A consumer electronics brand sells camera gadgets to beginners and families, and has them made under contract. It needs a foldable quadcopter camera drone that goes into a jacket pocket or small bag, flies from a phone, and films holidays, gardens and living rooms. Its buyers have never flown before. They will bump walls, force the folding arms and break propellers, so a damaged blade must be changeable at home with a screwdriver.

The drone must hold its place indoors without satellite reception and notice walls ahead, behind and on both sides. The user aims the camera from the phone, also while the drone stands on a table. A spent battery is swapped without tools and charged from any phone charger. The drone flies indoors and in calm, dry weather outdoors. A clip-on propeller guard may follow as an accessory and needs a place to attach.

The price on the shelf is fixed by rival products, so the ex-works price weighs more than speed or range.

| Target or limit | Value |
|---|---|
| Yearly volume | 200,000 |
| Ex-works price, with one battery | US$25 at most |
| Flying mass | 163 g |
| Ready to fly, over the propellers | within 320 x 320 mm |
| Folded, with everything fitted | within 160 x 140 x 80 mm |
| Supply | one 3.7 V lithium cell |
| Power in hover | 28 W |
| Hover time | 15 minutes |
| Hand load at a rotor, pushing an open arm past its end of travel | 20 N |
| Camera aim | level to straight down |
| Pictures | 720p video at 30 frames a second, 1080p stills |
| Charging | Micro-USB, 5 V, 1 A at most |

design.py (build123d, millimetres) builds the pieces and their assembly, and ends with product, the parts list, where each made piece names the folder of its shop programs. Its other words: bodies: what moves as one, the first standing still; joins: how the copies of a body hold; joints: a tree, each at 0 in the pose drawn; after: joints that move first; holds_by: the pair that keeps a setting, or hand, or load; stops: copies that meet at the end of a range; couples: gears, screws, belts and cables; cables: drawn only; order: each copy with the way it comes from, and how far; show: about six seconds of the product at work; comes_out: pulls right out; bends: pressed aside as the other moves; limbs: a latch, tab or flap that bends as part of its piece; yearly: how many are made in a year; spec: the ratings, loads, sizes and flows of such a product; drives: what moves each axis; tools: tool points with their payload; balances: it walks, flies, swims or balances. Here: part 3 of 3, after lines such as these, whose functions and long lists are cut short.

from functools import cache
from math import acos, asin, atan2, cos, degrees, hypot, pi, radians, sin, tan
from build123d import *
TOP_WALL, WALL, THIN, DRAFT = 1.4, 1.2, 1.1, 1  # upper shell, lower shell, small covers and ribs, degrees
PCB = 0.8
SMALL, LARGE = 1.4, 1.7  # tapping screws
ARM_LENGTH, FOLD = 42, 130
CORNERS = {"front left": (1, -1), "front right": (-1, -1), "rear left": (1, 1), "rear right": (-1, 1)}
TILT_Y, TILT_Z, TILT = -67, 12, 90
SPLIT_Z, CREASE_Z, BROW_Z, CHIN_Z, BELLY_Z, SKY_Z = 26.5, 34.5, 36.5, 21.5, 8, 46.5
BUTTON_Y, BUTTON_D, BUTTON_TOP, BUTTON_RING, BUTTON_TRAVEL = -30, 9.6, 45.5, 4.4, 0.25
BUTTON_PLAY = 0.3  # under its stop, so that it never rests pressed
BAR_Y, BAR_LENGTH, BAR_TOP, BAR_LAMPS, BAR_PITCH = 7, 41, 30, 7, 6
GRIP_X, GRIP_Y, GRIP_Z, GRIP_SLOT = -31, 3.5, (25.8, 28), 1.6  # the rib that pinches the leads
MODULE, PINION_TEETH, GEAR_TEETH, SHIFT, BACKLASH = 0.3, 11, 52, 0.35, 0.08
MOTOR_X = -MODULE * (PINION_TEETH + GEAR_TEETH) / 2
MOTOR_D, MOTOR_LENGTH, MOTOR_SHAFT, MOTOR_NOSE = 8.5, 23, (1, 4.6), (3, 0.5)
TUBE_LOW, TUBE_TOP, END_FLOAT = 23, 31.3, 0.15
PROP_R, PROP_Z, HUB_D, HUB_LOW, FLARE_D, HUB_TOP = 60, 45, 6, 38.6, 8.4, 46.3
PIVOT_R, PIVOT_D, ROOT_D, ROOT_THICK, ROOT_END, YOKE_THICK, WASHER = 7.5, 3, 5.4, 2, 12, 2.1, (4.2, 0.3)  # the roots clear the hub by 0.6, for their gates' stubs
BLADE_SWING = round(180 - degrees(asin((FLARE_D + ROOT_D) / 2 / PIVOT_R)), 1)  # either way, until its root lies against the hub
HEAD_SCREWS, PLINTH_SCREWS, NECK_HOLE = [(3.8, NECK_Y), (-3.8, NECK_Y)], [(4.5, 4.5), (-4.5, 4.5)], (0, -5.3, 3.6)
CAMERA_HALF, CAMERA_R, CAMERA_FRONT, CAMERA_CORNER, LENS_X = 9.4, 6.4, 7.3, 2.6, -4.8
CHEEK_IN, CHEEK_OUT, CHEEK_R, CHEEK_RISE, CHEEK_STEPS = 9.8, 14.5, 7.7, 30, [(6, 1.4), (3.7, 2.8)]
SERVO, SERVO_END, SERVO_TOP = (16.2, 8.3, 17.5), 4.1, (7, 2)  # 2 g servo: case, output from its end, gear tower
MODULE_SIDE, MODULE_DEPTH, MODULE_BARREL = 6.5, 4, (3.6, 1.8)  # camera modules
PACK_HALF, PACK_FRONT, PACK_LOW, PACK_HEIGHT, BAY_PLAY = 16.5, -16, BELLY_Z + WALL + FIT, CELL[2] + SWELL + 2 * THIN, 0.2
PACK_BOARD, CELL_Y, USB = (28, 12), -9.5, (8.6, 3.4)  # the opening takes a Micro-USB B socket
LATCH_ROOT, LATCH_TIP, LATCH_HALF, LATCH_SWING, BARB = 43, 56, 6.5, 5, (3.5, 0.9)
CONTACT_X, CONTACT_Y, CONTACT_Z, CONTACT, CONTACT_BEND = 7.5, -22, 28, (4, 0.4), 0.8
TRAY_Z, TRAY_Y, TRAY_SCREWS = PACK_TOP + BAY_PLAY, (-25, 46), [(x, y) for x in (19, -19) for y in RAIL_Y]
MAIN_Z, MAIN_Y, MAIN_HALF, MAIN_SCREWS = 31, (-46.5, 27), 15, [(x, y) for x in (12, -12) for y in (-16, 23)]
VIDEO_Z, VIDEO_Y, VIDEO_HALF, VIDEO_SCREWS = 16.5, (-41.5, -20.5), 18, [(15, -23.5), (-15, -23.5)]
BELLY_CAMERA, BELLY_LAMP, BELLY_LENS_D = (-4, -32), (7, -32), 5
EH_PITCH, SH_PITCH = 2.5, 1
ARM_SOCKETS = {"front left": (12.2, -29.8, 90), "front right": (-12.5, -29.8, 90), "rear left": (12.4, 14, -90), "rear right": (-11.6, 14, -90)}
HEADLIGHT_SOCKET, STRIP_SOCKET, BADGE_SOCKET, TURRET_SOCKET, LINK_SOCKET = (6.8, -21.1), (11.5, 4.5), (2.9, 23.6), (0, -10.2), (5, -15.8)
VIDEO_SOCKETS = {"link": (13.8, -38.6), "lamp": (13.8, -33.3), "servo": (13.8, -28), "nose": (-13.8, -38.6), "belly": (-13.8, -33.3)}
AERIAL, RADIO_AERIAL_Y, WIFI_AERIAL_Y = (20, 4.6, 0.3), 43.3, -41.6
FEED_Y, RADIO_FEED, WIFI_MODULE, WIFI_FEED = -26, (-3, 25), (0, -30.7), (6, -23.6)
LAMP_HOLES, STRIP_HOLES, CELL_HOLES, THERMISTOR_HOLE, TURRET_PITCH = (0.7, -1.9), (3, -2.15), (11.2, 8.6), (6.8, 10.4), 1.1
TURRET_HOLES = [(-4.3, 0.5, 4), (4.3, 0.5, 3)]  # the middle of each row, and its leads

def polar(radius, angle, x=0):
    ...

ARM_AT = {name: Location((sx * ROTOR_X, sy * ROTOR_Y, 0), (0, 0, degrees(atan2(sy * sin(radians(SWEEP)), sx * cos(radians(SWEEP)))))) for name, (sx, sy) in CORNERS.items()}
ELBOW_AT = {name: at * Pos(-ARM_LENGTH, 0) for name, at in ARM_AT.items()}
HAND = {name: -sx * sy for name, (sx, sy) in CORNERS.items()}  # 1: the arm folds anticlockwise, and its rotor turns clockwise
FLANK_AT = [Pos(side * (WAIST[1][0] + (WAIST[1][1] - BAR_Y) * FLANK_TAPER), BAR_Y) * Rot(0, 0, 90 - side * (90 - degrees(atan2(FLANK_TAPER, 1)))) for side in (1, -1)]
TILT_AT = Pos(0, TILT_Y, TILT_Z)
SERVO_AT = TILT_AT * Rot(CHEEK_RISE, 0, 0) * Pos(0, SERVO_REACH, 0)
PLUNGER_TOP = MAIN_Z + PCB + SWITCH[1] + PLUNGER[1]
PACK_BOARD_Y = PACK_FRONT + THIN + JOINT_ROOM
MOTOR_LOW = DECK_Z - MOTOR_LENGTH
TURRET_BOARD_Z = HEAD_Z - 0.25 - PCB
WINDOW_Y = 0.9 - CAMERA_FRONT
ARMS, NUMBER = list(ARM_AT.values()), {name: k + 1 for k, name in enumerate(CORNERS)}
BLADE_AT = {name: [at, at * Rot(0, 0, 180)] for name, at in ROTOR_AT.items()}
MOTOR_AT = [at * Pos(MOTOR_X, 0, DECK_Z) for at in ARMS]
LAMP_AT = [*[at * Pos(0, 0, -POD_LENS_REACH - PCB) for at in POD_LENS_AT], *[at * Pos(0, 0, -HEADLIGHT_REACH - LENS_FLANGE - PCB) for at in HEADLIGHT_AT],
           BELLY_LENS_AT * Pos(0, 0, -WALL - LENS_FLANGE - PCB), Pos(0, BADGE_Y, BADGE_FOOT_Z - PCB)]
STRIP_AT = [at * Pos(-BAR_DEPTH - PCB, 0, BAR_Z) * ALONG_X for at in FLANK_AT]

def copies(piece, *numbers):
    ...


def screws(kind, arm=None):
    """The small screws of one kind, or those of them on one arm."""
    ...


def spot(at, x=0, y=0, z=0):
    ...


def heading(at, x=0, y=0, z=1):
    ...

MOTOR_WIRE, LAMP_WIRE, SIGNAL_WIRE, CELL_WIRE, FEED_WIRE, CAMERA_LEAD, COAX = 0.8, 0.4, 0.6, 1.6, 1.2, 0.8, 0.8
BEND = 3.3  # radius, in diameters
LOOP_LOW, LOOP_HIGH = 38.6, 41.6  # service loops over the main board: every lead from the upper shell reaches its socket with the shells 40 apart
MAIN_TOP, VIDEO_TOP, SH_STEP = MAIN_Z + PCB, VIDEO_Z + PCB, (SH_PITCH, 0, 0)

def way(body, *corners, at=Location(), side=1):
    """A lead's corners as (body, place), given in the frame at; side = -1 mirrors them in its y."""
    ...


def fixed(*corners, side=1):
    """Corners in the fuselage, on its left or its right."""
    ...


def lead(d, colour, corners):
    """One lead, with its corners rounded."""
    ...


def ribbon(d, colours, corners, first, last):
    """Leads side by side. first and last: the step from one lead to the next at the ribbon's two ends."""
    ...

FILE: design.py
def lamp_pair(at, rise, onward, body="fuselage", last=SH_STEP):
    """The leads of a lamp board, which leave its back."""
    x, y = LAMP_HOLES
    return ribbon(LAMP_WIRE, ("red", "black"), way(body, (0, y, 0), (0, y, -rise), at=at) + onward, heading(at, -2 * x, 0, 0), last)


def down_to(x, y, high, top=MAIN_TOP, side=1):
    """The drop into an upright socket."""
    return fixed((x, y, high), (x, y, top), side=side)


def arm_leads(name):
    """Motor and lamp leads: up the foot, along the beam, round the hinge hub on the side that folding slackens, and through the stub."""
    (side, end), hand, arm, at, elbow = CORNERS[name], HAND[name], f"{name} arm", ARM_AT[name], ELBOW_AT[name]
    x, y, angle = ARM_SOCKETS[name]
    along = Vector(polar(EH_PITCH, angle))

    def onward(z, plug, inward, high):
        socket = Vector(x, y) + along * plug
        climb = [(19 - inward, -39.6 - inward, z + 2), (abs(socket.X) - 1.4 * inward, -39.6 - inward, high + 1)] if end < 0 else [(15 - inward, 42, z + 1), (11 - 1.4 * inward, 27, high)]
        return [*way(arm, (-25, GRIP_Y, z + 1.1), (-35, GRIP_Y, z + 1), at=at, side=hand), *way(arm, (3, 4.9, z), at=elbow, side=hand),
                *way("fuselage", (-5.6, 4.9, z), (-4.5, -6.7, z), (-11, -6.5, z), (-17, -4.5, z), (-31, -4.5, z), at=elbow, side=hand),
                *fixed(*climb, side=side), *down_to(socket.X, socket.Y, high + (end < 0))]

    riser, bend = MOTOR_X - MOTOR_D / 2 - 0.45, MOTOR_LOW - BEND * MOTOR_WIRE
    motor = way(arm, (MOTOR_X + 0.6, 0, MOTOR_LOW), (MOTOR_X + 0.6, 0, bend), (riser, 0, bend), (riser, 0, 26.6), (-19, 0, 26.6), at=at)
    lamp = way(arm, (-9.6, 4.9, 23.9), (-12.3, 4.1, 23.7), (-14, 2, 23.4), (-14.8, 0.3, 24), (-15, 0.3, 27.7), (-19, 0.3, 27.7), at=at)
    return [*ribbon(MOTOR_WIRE, ("white", "black") if hand > 0 else ("red", "blue"), motor + onward(25.45, -1, 0, 40.6), heading(at, 0, 0.9, 0), along),
            *lamp_pair(LAMP_AT[NUMBER[name] - 1], 1.7, way(arm, (0.8, 4.8, 23.6), at=at) + lamp + onward(26.65, 1, 1, 41.2), arm, along)]


def side_leads(side):
    """A headlight's and a light strip's leads, and the links of one battery contact and one pole of the cell."""
    n, colour = (1 - side) // 2, "red" if side > 0 else "black"
    headlight = fixed((17.4, -52, 31), (16.6, -27, 29.6), (16.6, HEADLIGHT_SOCKET[1], 38), (10, -16.6, 39), side=side) + down_to(*HEADLIGHT_SOCKET, 39, side=side)
    strip = [("fuselage", (STRIP_AT[n] * Pos(0, STRIP_HOLES[1], z)).position) for z in (0, -2.6)] + fixed((16, BAR_Y, 31), (15.1, 5.8, LOOP_LOW), (14.4, -7, LOOP_LOW), (8.6, -7, LOOP_LOW), (8.6, 0, LOOP_LOW), side=side)
    strip += down_to(*STRIP_SOCKET, LOOP_LOW, side=side)
    x, z = side * CELL_HOLES[0], PACK_LOW + THIN + CELL_HOLES[1]
    return [*lamp_pair(LAMP_AT[4 + n], 2.4, headlight), *ribbon(LAMP_WIRE, ("red", "black"), strip, heading(STRIP_AT[n], -2 * STRIP_HOLES[0], 0, 0), SH_STEP),
            lead(FEED_WIRE, colour, fixed((CONTACT_X, FEED_Y, CONTACT_Z + CONTACT[1]), (CONTACT_X, FEED_Y, MAIN_Z), side=side)),
            lead(CELL_WIRE, colour, way("pack", (x, CELL_Y, z), (x, PACK_BOARD_Y + PCB, z)))]


def turret_leads(row, colours, pin):
    """One row of the turret's leads: under its board, down the neck, round a service loop, and into the socket about that pin."""
    (x, y, _), (socket_x, socket_y), under = row, TURRET_SOCKET, TURRET_BOARD_Z - 2
    lane, neck_y = pin * LAMP_WIRE * 1.1, NECK_HOLE[1]
    loop = [(lane, neck_y, LOOP_HIGH), (lane, 18, LOOP_HIGH), (lane, 18, LOOP_LOW), (lane, -4, LOOP_LOW)]
    corners = fixed((x, y, TURRET_BOARD_Z), (x, y, under), (lane, -2, under), (lane, neck_y, under), *loop) + down_to(socket_x + pin * SH_PITCH, socket_y, LOOP_LOW)
    return ribbon(LAMP_WIRE, colours, corners, (TURRET_PITCH, 0, 0), SH_STEP)

def other_leads():
    to_video = lambda name, high: down_to(*VIDEO_SOCKETS[name], high, VIDEO_TOP)
    (lamp_x, lamp_y), (camera_x, camera_y), (sensor_x, sensor_y) = VIDEO_SOCKETS["lamp"], BELLY_CAMERA, THERMISTOR_HOLE
    servo_end, module_back = SERVO[0] - SERVO_END, WINDOW_Y + THIN + MODULE_DEPTH
    link = to_video("link", 25)[::-1] + fixed((18.4, -32, 27), (18.4, -22, 29), (17.4, -15, 36.6), (10, -12, 41)) + down_to(*LINK_SOCKET, 41)
    servo = way("fuselage", (0, servo_end, 0), (0, servo_end + 4, 0), at=SERVO_AT) + fixed((8, -33, 26)) + to_video("servo", 26)
    (radio_x, _), (wifi_x, _) = RADIO_FEED, WIFI_FEED
    return [
        *lamp_pair(LAMP_AT[6], 1.9, fixed((19.2, lamp_y, 14.4), (19.2, lamp_y, 24)) + to_video("lamp", 24)),
        *lamp_pair(LAMP_AT[7], 2.6, fixed((0, 31, 36.6), (0, 23, LOOP_LOW), (6, 16, LOOP_LOW), (6, 3, LOOP_LOW), (6, 3, LOOP_HIGH)) + down_to(*BADGE_SOCKET, LOOP_HIGH - 0.6)),
        lead(LAMP_WIRE, "white", way("pack", *[(-sensor_x, y, PACK_LOW + THIN + sensor_y) for y in (CELL_Y, PACK_BOARD_Y + PCB)])),
        *turret_leads(TURRET_HOLES[0], ("blue", "green", "yellow", "black"), -1.5), *turret_leads(TURRET_HOLES[1], ("red", "white", "grey"), 2),
        *ribbon(SIGNAL_WIRE, ("red", "black", "yellow", "white"), link, SH_STEP, SH_STEP),
        *ribbon(SIGNAL_WIRE, ("red", "brown", "orange"), servo, (0.65, 0, 0), SH_STEP),
        lead(CAMERA_LEAD, "black", way("camera", (LENS_X + 1, module_back, 0), (LENS_X + 1, 0.7, 0), (-CAMERA_HALF, 0.2, 0), at=TILT_AT)
             + way("fuselage", (-13.4, 0, 0), (-12.1, 6, 3.5), (-12.1, 12, 6), (-12.1, 14, 15), at=TILT_AT) + to_video("nose", 27)),
        lead(CAMERA_LEAD, "black", fixed((camera_x - MODULE_SIDE / 2, camera_y, 13.2), (-19.6, camera_y, 14.6), (-19.6, camera_y - 1, 25)) + to_video("belly", 25)),
        lead(COAX, "grey", fixed((*RADIO_FEED, MAIN_TOP), (*RADIO_FEED, 35), (radio_x, RADIO_AERIAL_Y, 35), (radio_x, RADIO_AERIAL_Y, TRAY_Z + THIN + AERIAL[2]))),
        lead(COAX, "grey", fixed((*WIFI_FEED, VIDEO_TOP + 2.4), (*WIFI_FEED, 22.6), (wifi_x, -36, 22.6), (wifi_x, VIDEO_Y[0] - 1.2, 20), (wifi_x, VIDEO_Y[0] - 1.2, BELLY_Z + WALL + AERIAL[2])))]


# Rails
#   Charge, 5 V 0.9 A, from the pack's USB socket through a switching charger, between 0 and 45 C.
#   Lamps, 3.7 V 0.2 A, through a 0.35 A resettable fuse.
#   3.0 V 0.1 A, regulated on the main board: controller, inertial sensor, barometer, radio, turret. The shunt amplifiers and the turret's receiver, 2 mA, lie behind a P-channel switch, which is open while the aircraft is off.
#   5 V 0.6 A, stepped up on the main board from a cell of 2 V or more, behind a 1.5 A resettable fuse and a P-channel switch: video board, tilt servo, belly lamp.
#   3.3 V 0.6 A, stepped down from 5 V on the video board: video module, USB hub, both cameras.
# Loads
#   Rotor motors, 1.9 A in hover: a low-side switch with flyback diode, shunt and shunt amplifier each; leads to pins 1 and 2 of the arm's socket.
#     Red and blue leads mark a clockwise motor, white and black an anticlockwise one; red or white goes to pin 1. The gears turn the sense round: a clockwise rotor has an anticlockwise motor.
#     By the shunts the controller holds each to 2.6 A, and stops all four when one is blocked for 0.1 s.
#   Pod lamps (pins 3 and 4 of the arm's socket), headlights, light strips and badge: the lamp rail and the main board's lamp switch; a pair of leads each.
#   Belly lamp: the video board's lamp switch.
#   Tilt servo: a pulse output of the video module, by three leads. Cameras: a port of its hub each, by four-core leads; the belly camera's drift goes to the controller.
#   Infrared emitters and receiver: five controller pins, by seven leads through the turret's neck.
#   Video board: supply and serial link by four leads. Thermistor: the pack's charger. Aerials: a coaxial feed each from radio and video module, its braid on ground.
#   Power button: on the main board, a controller input. It, the stop command and a lost link all open the motor switches.
CABLES = [*[cable for name in CORNERS for cable in arm_leads(name)], *side_leads(1), *side_leads(-1), *other_leads()]

GREY, BLACK, CLEAR_PC = "#3e3f42 plastic", "#1b1b1d plastic", "#eef4ff plastic"
made = lambda name, material, finish, **more: {name: {"folder": name.lower().replace(" ", "_"), "material": material, "finish": finish, **more}}
MOTOR_NAME, SERVO_NAME, SWITCH_NAME = "coreless brushed motor 8523 3.7 V 2.6 A, 56000 rpm free, 0.33 ohm, knurled shaft", "micro servo 2 g 3.7 to 5 V 0.03 N m, 15-tooth spline", "tact switch 4.5 x 4.5 x 3.8, 3.4 N, 12 V 50 mA"
BLADES = {name: copies("Propeller CW" if HAND[name] > 0 else "Propeller CCW", 2 + end, 3 + end) for name, (_, end) in CORNERS.items()}
RATIO = GEAR_TEETH / PINION_TEETH
Z_UP, Z_DOWN, TO_LEFT, TO_RIGHT, AHEAD, ASTERN = [0, 0, 1], [0, 0, -1], [1, 0, 0], [-1, 0, 0], [0, -1, 0], [0, 1, 0]
STOWED = 90  # swing of both blades that lays them back along the beam


def put(names, way=None, travel=15):
    return {"put": [names] if isinstance(names, str) else names, **({"from": way, "travel": travel} if way else {})}


def swung(angle, *names):
    return {f"{name} blade {k}": angle for name in names for k in (1, 2)}


def arm_steps(name):
    """Gear, hub and spinner are pressed on before the foot is fitted, with the shaft's head on an anvil."""
    n = NUMBER[name]
    return [{"group": f"{name} drive", "steps": [put([f"Motor-{n}", f"Motor shaft-{n}"]), put(f"Pinion-{n}", Z_UP, 6)]},
            {"group": f"{name} foot", "steps": [put(f"Arm underside-{n}"), put(f"Pod lens-{n}", Z_UP), put(f"Lamp board-{n}", Z_UP)]},
            {"group": f"{name} arm", "steps": [
                put(f"Arm-{n}"), put(f"Bush-{2 * n - 1}", Z_DOWN, 6), put(f"Bush-{2 * n}", Z_UP, 8), put(f"Rotor shaft-{n}", Z_DOWN, 30), put(f"Spur gear-{n}", Z_UP, 20),
                put(f"@{name} drive", Z_DOWN, 15), put(f"Pod cap-{n}", Z_UP, 20), put(screws("cap", n), Z_DOWN, 25), put(f"Propeller hub-{n}", Z_UP), put(f"Spinner-{n}", Z_UP, 6),
                put(f"@{name} foot", Z_DOWN, 24), put(screws("foot", n), Z_DOWN, 12)]}]


product = {
    "name": "P9 folding camera quadcopter",
    "yearly": 200000,
    "balances": True,
    "pieces": {
        **made("Lower shell", "ABS", GREY), **made("Upper shell", "ABS", GREY), **made("Nose bezel", "ABS", GREY), **made("Tray", "ABS", BLACK),
        **made("Headlight lens", "PC", CLEAR_PC), **made("Belly lens", "PC", CLEAR_PC), **made("Pod lens", "PC", CLEAR_PC), **made("Side diffuser", "PC", "#cfe2ff plastic"), **made("Badge", "PC", "#2f8fff plastic"),
        **made("Power button", "ABS", "#2c2d2f plastic"), **made("Battery contact", "phosphor bronze", "gold", flexible=True), **made("Barometer foam", "foam", "black foam"),
        **made("Pack case", "ABS", GREY), **made("Pack lid", "ABS", GREY),
        **made("Detent leaf", "stainless spring steel 301", "stainless steel", flexible=True), **made("Arm", "ABS", GREY), **made("Arm underside", "ABS", GREY), **made("Pod cap", "ABS", "#77787b plastic"),
        **made("Bush", "sintered bronze", "bronze"), **made("Pinion", "PA6", "white plastic"), **made("Spur gear", "acetal (POM)", "white plastic"), **made("Rotor shaft", "stainless steel 420", "stainless steel"),
        **made("Propeller hub", "acetal (POM)", GREY), **made("Propeller CW", "PA6", GREY), **made("Propeller CCW", "PA6", GREY), **made("Spinner", "ABS", "chrome"),
        **made("Turret base", "ABS", "#2c2d2f plastic"), **made("Turret bottom", "ABS", GREY), **made("Turret top", "ABS", GREY), **made("Turret face", "ABS", BLACK),
        **made("Receiver lens", "PC", "#26282b plastic"),  # dark, but clear to infrared
        **made("Bracket left", "ABS", BLACK), **made("Bracket right", "ABS", BLACK), **made("Cheek left", "ABS", BLACK), **made("Cheek right", "ABS", BLACK),
        **made("Tilt gear", "acetal (POM)", "white plastic"), **made("Servo gear", "acetal (POM)", "white plastic"),
        **made("Camera housing", "ABS", BLACK), **made("Camera back", "ABS", BLACK), **made("Camera window", "acrylic", "#26282b plastic"),
        **made("Main board", "FR4", "green"), **made("Video board", "FR4", "green"), **made("Turret board", "FR4", "black"), **made("Pack board", "FR4", "green"),
        **made("Light strip", "FR4", "white"), **made("Lamp board", "FR4", "white"),
        "Motor": {"bought": MOTOR_NAME, "material": "steel", "finish": "nickel", "grams": 5.6},
        "Motor shaft": {"bought": MOTOR_NAME, "material": "steel", "finish": "steel", "grams": 0.15},
        "Servo": {"bought": SERVO_NAME, "material": "plastic", "finish": "black plastic", "grams": 1.9},
        "Servo output": {"bought": SERVO_NAME, "material": "plastic", "finish": "white plastic", "grams": 0.1},
        "Power switch": {"bought": SWITCH_NAME, "material": "plastic", "finish": "steel", "grams": 0.1},
        "Switch plunger": {"bought": SWITCH_NAME, "material": "plastic", "finish": "black plastic", "grams": 0.02},
        "Camera module": {"bought": "camera module USB 2.0 high speed, 1080p stills, 720p at 30 frames a second, 6.5 x 6.5, 3.3 V 0.3 W", "material": "plastic", "finish": "#27406b plastic", "grams": 0.4},
        "Cell": {"bought": "LiPo pouch cell 113052 3.7 V 2000 mAh 10C with protection board (overcharge, deep discharge, short circuit) and thermistor", "material": "lithium polymer", "finish": "aluminium", "grams": 34},
        "Infrared emitter": {"bought": "infrared LED 3 mm, 940 nm, 1.3 V 20 mA, 0.03 W", "material": "plastic", "finish": "#4a78b0 plastic", "grams": 0.08},
        "Aerial": {"bought": "self-adhesive foil antenna 2.4 GHz, 20 x 4.6", "material": "copper", "finish": "black plastic", "grams": 0.06},
        "Infrared receiver": {"bought": "infrared receiver TSOP57238, 38 kHz, 3 V 1 mA, 0.003 W", "material": "plastic", "finish": "black plastic", "grams": 0.03},
        "Small screw": {"bought": "TAPPING 1.4x4", "finish": "blackened steel"},
        "Blade screw": {"bought": "washer-head tapping screw 1.4 x 4, washer 4.2", "material": "steel", "finish": "blackened steel", "grams": 0.1,
                        "threads": [{"male": True, "d": SMALL, "pitch": -0.63, "from": [0, 0, 0], "to": [0, 0, -4]}]},
        "Long screw": {"bought": "TAPPING 1.4x5", "finish": "blackened steel"},
        "Shell screw": {"bought": "TAPPING 1.7x6", "finish": "blackened steel"},
        "Turret screw": {"bought": "TAPPING 1.7x12", "finish": "blackened steel"}},
    "bodies": {
        "fuselage": ["Lower shell-1"],
        **{f"{name} arm": [*[f"{piece}-{n}" for piece in ("Arm", "Arm underside", "Pod cap", "Motor", "Pod lens", "Lamp board")], *copies("Bush", 2 * n - 1, 2 * n), *screws("cap", n), *screws("foot", n)]
           for name, n in NUMBER.items()},
        **{f"{name} rotor": [f"Rotor shaft-{n}", f"Spur gear-{n}", f"Propeller hub-{n}", f"Spinner-{n}", *copies("Blade screw", 2 * n - 1, 2 * n)] for name, n in NUMBER.items()},
        **{f"{name} blade {k}": [blade] for name, pair in BLADES.items() for k, blade in enumerate(pair, 1)},
        **{f"{name} armature": [f"Motor shaft-{n}", f"Pinion-{n}"] for name, n in NUMBER.items()},
        "camera": ["Camera housing-1", "Camera back-1", "Camera window-1", "Camera module-1", "Tilt gear-1"],
        "servo gear": ["Servo output-1", "Servo gear-1"],
        "pack": ["Pack case-1", "Pack lid-1", "Cell-1", "Pack board-1"],
        "button": ["Power button-1", "Switch plunger-1"]},  # the cap only lies on the plunger, and has free play above it
    "joins": [
        *[join for name, n in NUMBER.items() for join in (
            [f"Bush-{2 * n - 1}", f"Arm-{n}", "press"], [f"Bush-{2 * n}", f"Arm-{n}", "press"], [f"Motor-{n}", f"Arm-{n}", "press"], [f"Pinion-{n}", f"Motor shaft-{n}", "press"],
            [f"Spur gear-{n}", f"Rotor shaft-{n}", "press"], [f"Propeller hub-{n}", f"Rotor shaft-{n}", "press"], [f"Spinner-{n}", f"Rotor shaft-{n}", "press"],
            [f"Pod lens-{n}", f"Arm underside-{n}", "glue"], [f"Lamp board-{n}", f"Pod lens-{n}", "glue"], [f"Infrared emitter-{n}", "Turret board-1", "solder"])],
        *[join for n in (1, 2) for join in ([f"Headlight lens-{n}", "Nose bezel-1", "glue"], [f"Lamp board-{n + 4}", f"Headlight lens-{n}", "glue"])],
        ["Belly lens-1", "Lower shell-1", "glue"], ["Lamp board-7", "Belly lens-1", "glue"],
        *[join for n in (1, 2) for join in ([f"Side diffuser-{n}", "Upper shell-1", "glue"], [f"Light strip-{n}", f"Side diffuser-{n}", "glue"])],
        ["Badge-1", "Upper shell-1", "glue"], ["Lamp board-8", "Badge-1", "glue"], ["Barometer foam-1", "Main board-1", "glue"], ["Power switch-1", "Main board-1", "solder"],
        ["Infrared receiver-1", "Turret board-1", "solder"], ["Receiver lens-1", "Turret top-1", "glue"], ["Turret face-1", "Turret top-1", "glue"], ["Camera module-2", "Lower shell-1", "glue"],
        ["Camera module-1", "Camera housing-1", "glue"], ["Camera back-1", "Camera housing-1", "glue"], ["Camera window-1", "Camera housing-1", "glue"],
        ["Tilt gear-1", "Camera housing-1", "press"], ["Servo gear-1", "Servo output-1", "press"],  # on two flats and on the spline, and shut in by the cheek
        ["Servo-1", "Bracket left-1", "glue"], ["Bracket left-1", "Bracket right-1", "glue"], ["Cheek left-1", "Bracket left-1", "glue"], ["Cheek right-1", "Bracket right-1", "glue"],
        ["Aerial-1", "Tray-1", "glue"], ["Aerial-2", "Lower shell-1", "glue"], ["Cell-1", "Pack case-1", "glue"], ["Pack lid-1", "Pack case-1", "glue"]],
    "joints": [
        *[joint for name, n in NUMBER.items() for joint in (
            {"name": f"{name} fold", "type": "hinge", "on": "fuselage", "moves": f"{name} arm", "at": spot(ELBOW_AT[name], z=SPLIT_Z), "axis": [0, 0, HAND[name]], "range": [0, FOLD],
             "holds_by": [f"Detent leaf-{n}", f"Arm-{n}"], "after": swung(STOWED, name)},
            {"name": f"{name} rotor", "type": "hinge", "on": f"{name} arm", "moves": f"{name} rotor", "at": spot(ARM_AT[name], z=TUBE_TOP), "axis": [0, 0, -HAND[name]]},
            {"name": f"{name} motor", "type": "hinge", "on": f"{name} arm", "moves": f"{name} armature", "at": spot(MOTOR_AT[n - 1]), "axis": [0, 0, -HAND[name]]})],
        *[{"name": f"{name} blade {k}", "type": "hinge", "on": f"{name} rotor", "moves": f"{name} blade {k}", "at": spot(at, PIVOT_R, 0, PROP_Z), "axis": [0, 0, side * HAND[name]],
           "range": [-BLADE_SWING, BLADE_SWING], "holds_by": "load"} for name, pair in BLADE_AT.items() for k, side, at in zip((1, 2), (1, -1), pair)],  # spinning flings the blades straight
        {"name": "camera tilt", "type": "hinge", "on": "fuselage", "moves": "camera", "at": spot(TILT_AT), "axis": TO_LEFT, "range": [0, TILT]},
        {"name": "servo", "type": "hinge", "on": "fuselage", "moves": "servo gear", "at": spot(SERVO_AT, x=CHEEK_IN), "axis": TO_LEFT},
        {"name": "battery", "type": "slide", "on": "fuselage", "moves": "pack", "at": [0, 0, PACK_LOW], "axis": ASTERN, "range": [0, 79], "comes_out": True,
         "after": {"latch": LATCH_SWING}, "holds_by": ["Pack case-1", "Lower shell-1"]},
        {"name": "power", "type": "slide", "on": "fuselage", "moves": "button", "at": [0, BUTTON_Y, PLUNGER_TOP], "axis": Z_DOWN, "range": [-BUTTON_PLAY, BUTTON_TRAVEL],
         "holds_by": ["Power switch-1", "Switch plunger-1"]}],
    "limbs": [{"name": "latch", "of": "Pack case-1", "box": [[-LATCH_HALF - 0.5, LATCH_ROOT, BELLY_Z - 2], [LATCH_HALF + 0.5, LATCH_TIP + 0.5, PACK_LOW + THIN + 0.3]],
               "at": [0, LATCH_ROOT, PACK_LOW + THIN / 2], "axis": TO_LEFT, "range": [0, LATCH_SWING]}],
    "stops": [
        *[stop for name, n in NUMBER.items() for stop in ({"joint": f"{name} fold", "at": 0, "between": [f"Arm-{n}", "Lower shell-1"]}, {"joint": f"{name} fold", "at": FOLD, "between": [f"Arm-{n}", "Lower shell-1"]})],
        *[{"joint": f"{name} blade {k}", "at": side * BLADE_SWING, "between": [blade, f"Propeller hub-{n}"]} for name, n in NUMBER.items() for k, blade in enumerate(BLADES[name], 1) for side in (1, -1)],
        {"joint": "battery", "at": 0, "between": ["Pack case-1", "Lower shell-1"]},
        {"joint": "power", "at": -BUTTON_PLAY, "between": ["Power button-1", "Upper shell-1"]}, {"joint": "power", "at": BUTTON_TRAVEL, "between": ["Switch plunger-1", "Power switch-1"]}],
    "couples": [
        *[{"follows": f"{name} motor", "drive": f"{name} rotor", "ratio": -RATIO, "between": [f"Pinion-{n}", f"Spur gear-{n}"]} for name, n in NUMBER.items()],
        {"follows": "servo", "drive": "camera tilt", "ratio": -1, "between": ["Servo gear-1", "Tilt gear-1"]}],
    "bends": [*[[f"Detent leaf-{n}", f"Arm-{n}"] for n in NUMBER.values()], *[[f"Battery contact-{n}", "Pack board-1"] for n in (1, 2)]],
    "drives": [
        *[{"joint": f"{name} rotor", "by": [f"Motor-{n}", f"Motor shaft-{n}"], "rated": 0.005, "peak": 0.0066, "speed": 47000} for name, n in NUMBER.items()],
        {"joint": "camera tilt", "by": ["Servo-1", "Servo output-1"], "rated": 0.01, "peak": 0.025, "speed": 60}],
    "tools": [{"on": "Camera window-1", "at": spot(TILT_AT, LENS_X, -CAMERA_FRONT), "payload_kg": 0}],
    "cables": CABLES,
    "order": [
        *[step for name in CORNERS for step in arm_steps(name)],
        {"group": "camera", "steps": [
            put("Camera housing-1"), put("Camera module-1", ASTERN, 10), put("Camera back-1", ASTERN, 10), put("Camera window-1", AHEAD, 6),
            put("Bracket right-1", TO_RIGHT, 15), put(["Servo-1", "Servo output-1"], TO_LEFT, 25), put("Bracket left-1", TO_LEFT, 18),
            put("Tilt gear-1", TO_LEFT, 6), put("Servo gear-1", TO_LEFT, 6), put("Cheek left-1", TO_LEFT, 8), put("Cheek right-1", TO_RIGHT, 8)]},
        {"group": "sensor", "steps": [put("Turret board-1"), put(copies("Infrared emitter", 1, 2, 3, 4), Z_UP, 6), put("Infrared receiver-1", Z_UP, 6)]},
        {"group": "turret roof", "steps": [put("Turret top-1"), put("Receiver lens-1", Z_DOWN, 10)]},
        {"group": "turret", "steps": [
            put("Turret base-1"), put("Turret bottom-1", Z_UP), put("@sensor", Z_UP), put("@turret roof", Z_UP), put(copies("Turret screw", 1, 2), Z_DOWN, 25), put("Turret face-1", AHEAD, 8)]},
        {"group": "bezel", "steps": [
            put("Nose bezel-1"), put(copies("Headlight lens", 1, 2), ASTERN), put(copies("Lamp board", 5, 6), ASTERN)]},
        *[{"group": f"light bar {n}", "steps": [put(f"Side diffuser-{n}"), put(f"Light strip-{n}", heading(FLANK_AT[n - 1], -1, 0, 0), 5)]} for n in (1, 2)],
        {"group": "controller", "steps": [put("Main board-1"), put(["Power switch-1", "Switch plunger-1"], Z_UP, 6), put("Barometer foam-1", Z_UP, 6)]},
        {"group": "pack", "steps": [put("Pack case-1"), put("Pack board-1", Z_UP), put("Cell-1", Z_UP), put("Pack lid-1", Z_UP)]},
        {"group": "belly", "steps": [
            put("Lower shell-1"), put("Aerial-2", Z_UP, 20), put("Camera module-2", Z_UP, 20), put("Belly lens-1", Z_UP, 20), put("Lamp board-7", Z_UP, 20), put("Video board-1", Z_UP), put(screws("video"), Z_UP),
            put("@camera", heading(SERVO_AT, 0, -1, 0), 35), put(copies("Long screw", 1, 2), Z_DOWN, 25),
            put("Tray-1", Z_UP), put("Aerial-1", Z_UP), put(screws("tray"), Z_UP), put(copies("Battery contact", 1, 2), Z_UP, 20), put(screws("contact"), Z_UP), put("@controller", Z_UP), put(screws("main"), Z_UP)]},
        # The upper shell lies on its back in a nest, so that button, leaves and arms stay in it by their weight. The belly, in which all is fast, waits 40 away while the plugs are mated.
        put("Upper shell-1"), put("@turret", Z_UP), put(copies("Long screw", 3, 4), Z_DOWN, 25), put("Badge-1", Z_UP, 8), put("Lamp board-8", Z_DOWN, 20), put("Power button-1", Z_DOWN, 25),
        put("@light bar 1", Z_DOWN, 8), put("@light bar 2", Z_DOWN, 8), put(copies("Detent leaf", 1, 2, 3, 4), Z_DOWN, 10),
        *[put(f"@{name} arm", Z_DOWN, 30) for name in CORNERS], put("@bezel", AHEAD, 25), put("@belly", Z_DOWN, 40), put(copies("Shell screw", *range(1, 9)), Z_DOWN, 25),
        put([blade for pair in BLADES.values() for blade in pair], Z_UP), put(copies("Blade screw", *range(1, 9)), Z_UP, 6), put("@pack", ASTERN, 82)],
    "show": [
        {"light": True, "seconds": 0.3},
        {"move": {f"{name} rotor": 720 for name in CORNERS}, "seconds": 0.9, "steady": True},
        {"move": {**{f"{name} rotor": 1800 for name in CORNERS}, "camera tilt": TILT}, "seconds": 1.3, "steady": True},
        {"move": {**{f"{name} rotor": 2880 for name in CORNERS}, "camera tilt": 0}, "seconds": 1.3},
        {"move": swung(STOWED, *CORNERS), "seconds": 0.5},
        *[{"move": {f"{name} fold": fold for name in CORNERS}, "seconds": 1} for fold in (FOLD, 0)],
        {"move": swung(0, *CORNERS), "seconds": 0.4}],
    "spec": {"grams": 163, "volts": 3.7, "watts": 28, "run_hours": 0.25, "loads": [
        *[{"on": f"Propeller hub-{n}", "newtons": 0.63, "way": Z_UP} for n in NUMBER.values()],
        *[{"on": f"Arm-{NUMBER[name]}", "newtons": 20, "at": spot(ARM_AT[name], z=SPLIT_Z), "way": heading(ARM_AT[name], 0, -HAND[name], 0)} for name in ("front left", "rear left")]]},  # a firm hand against the open stop
}
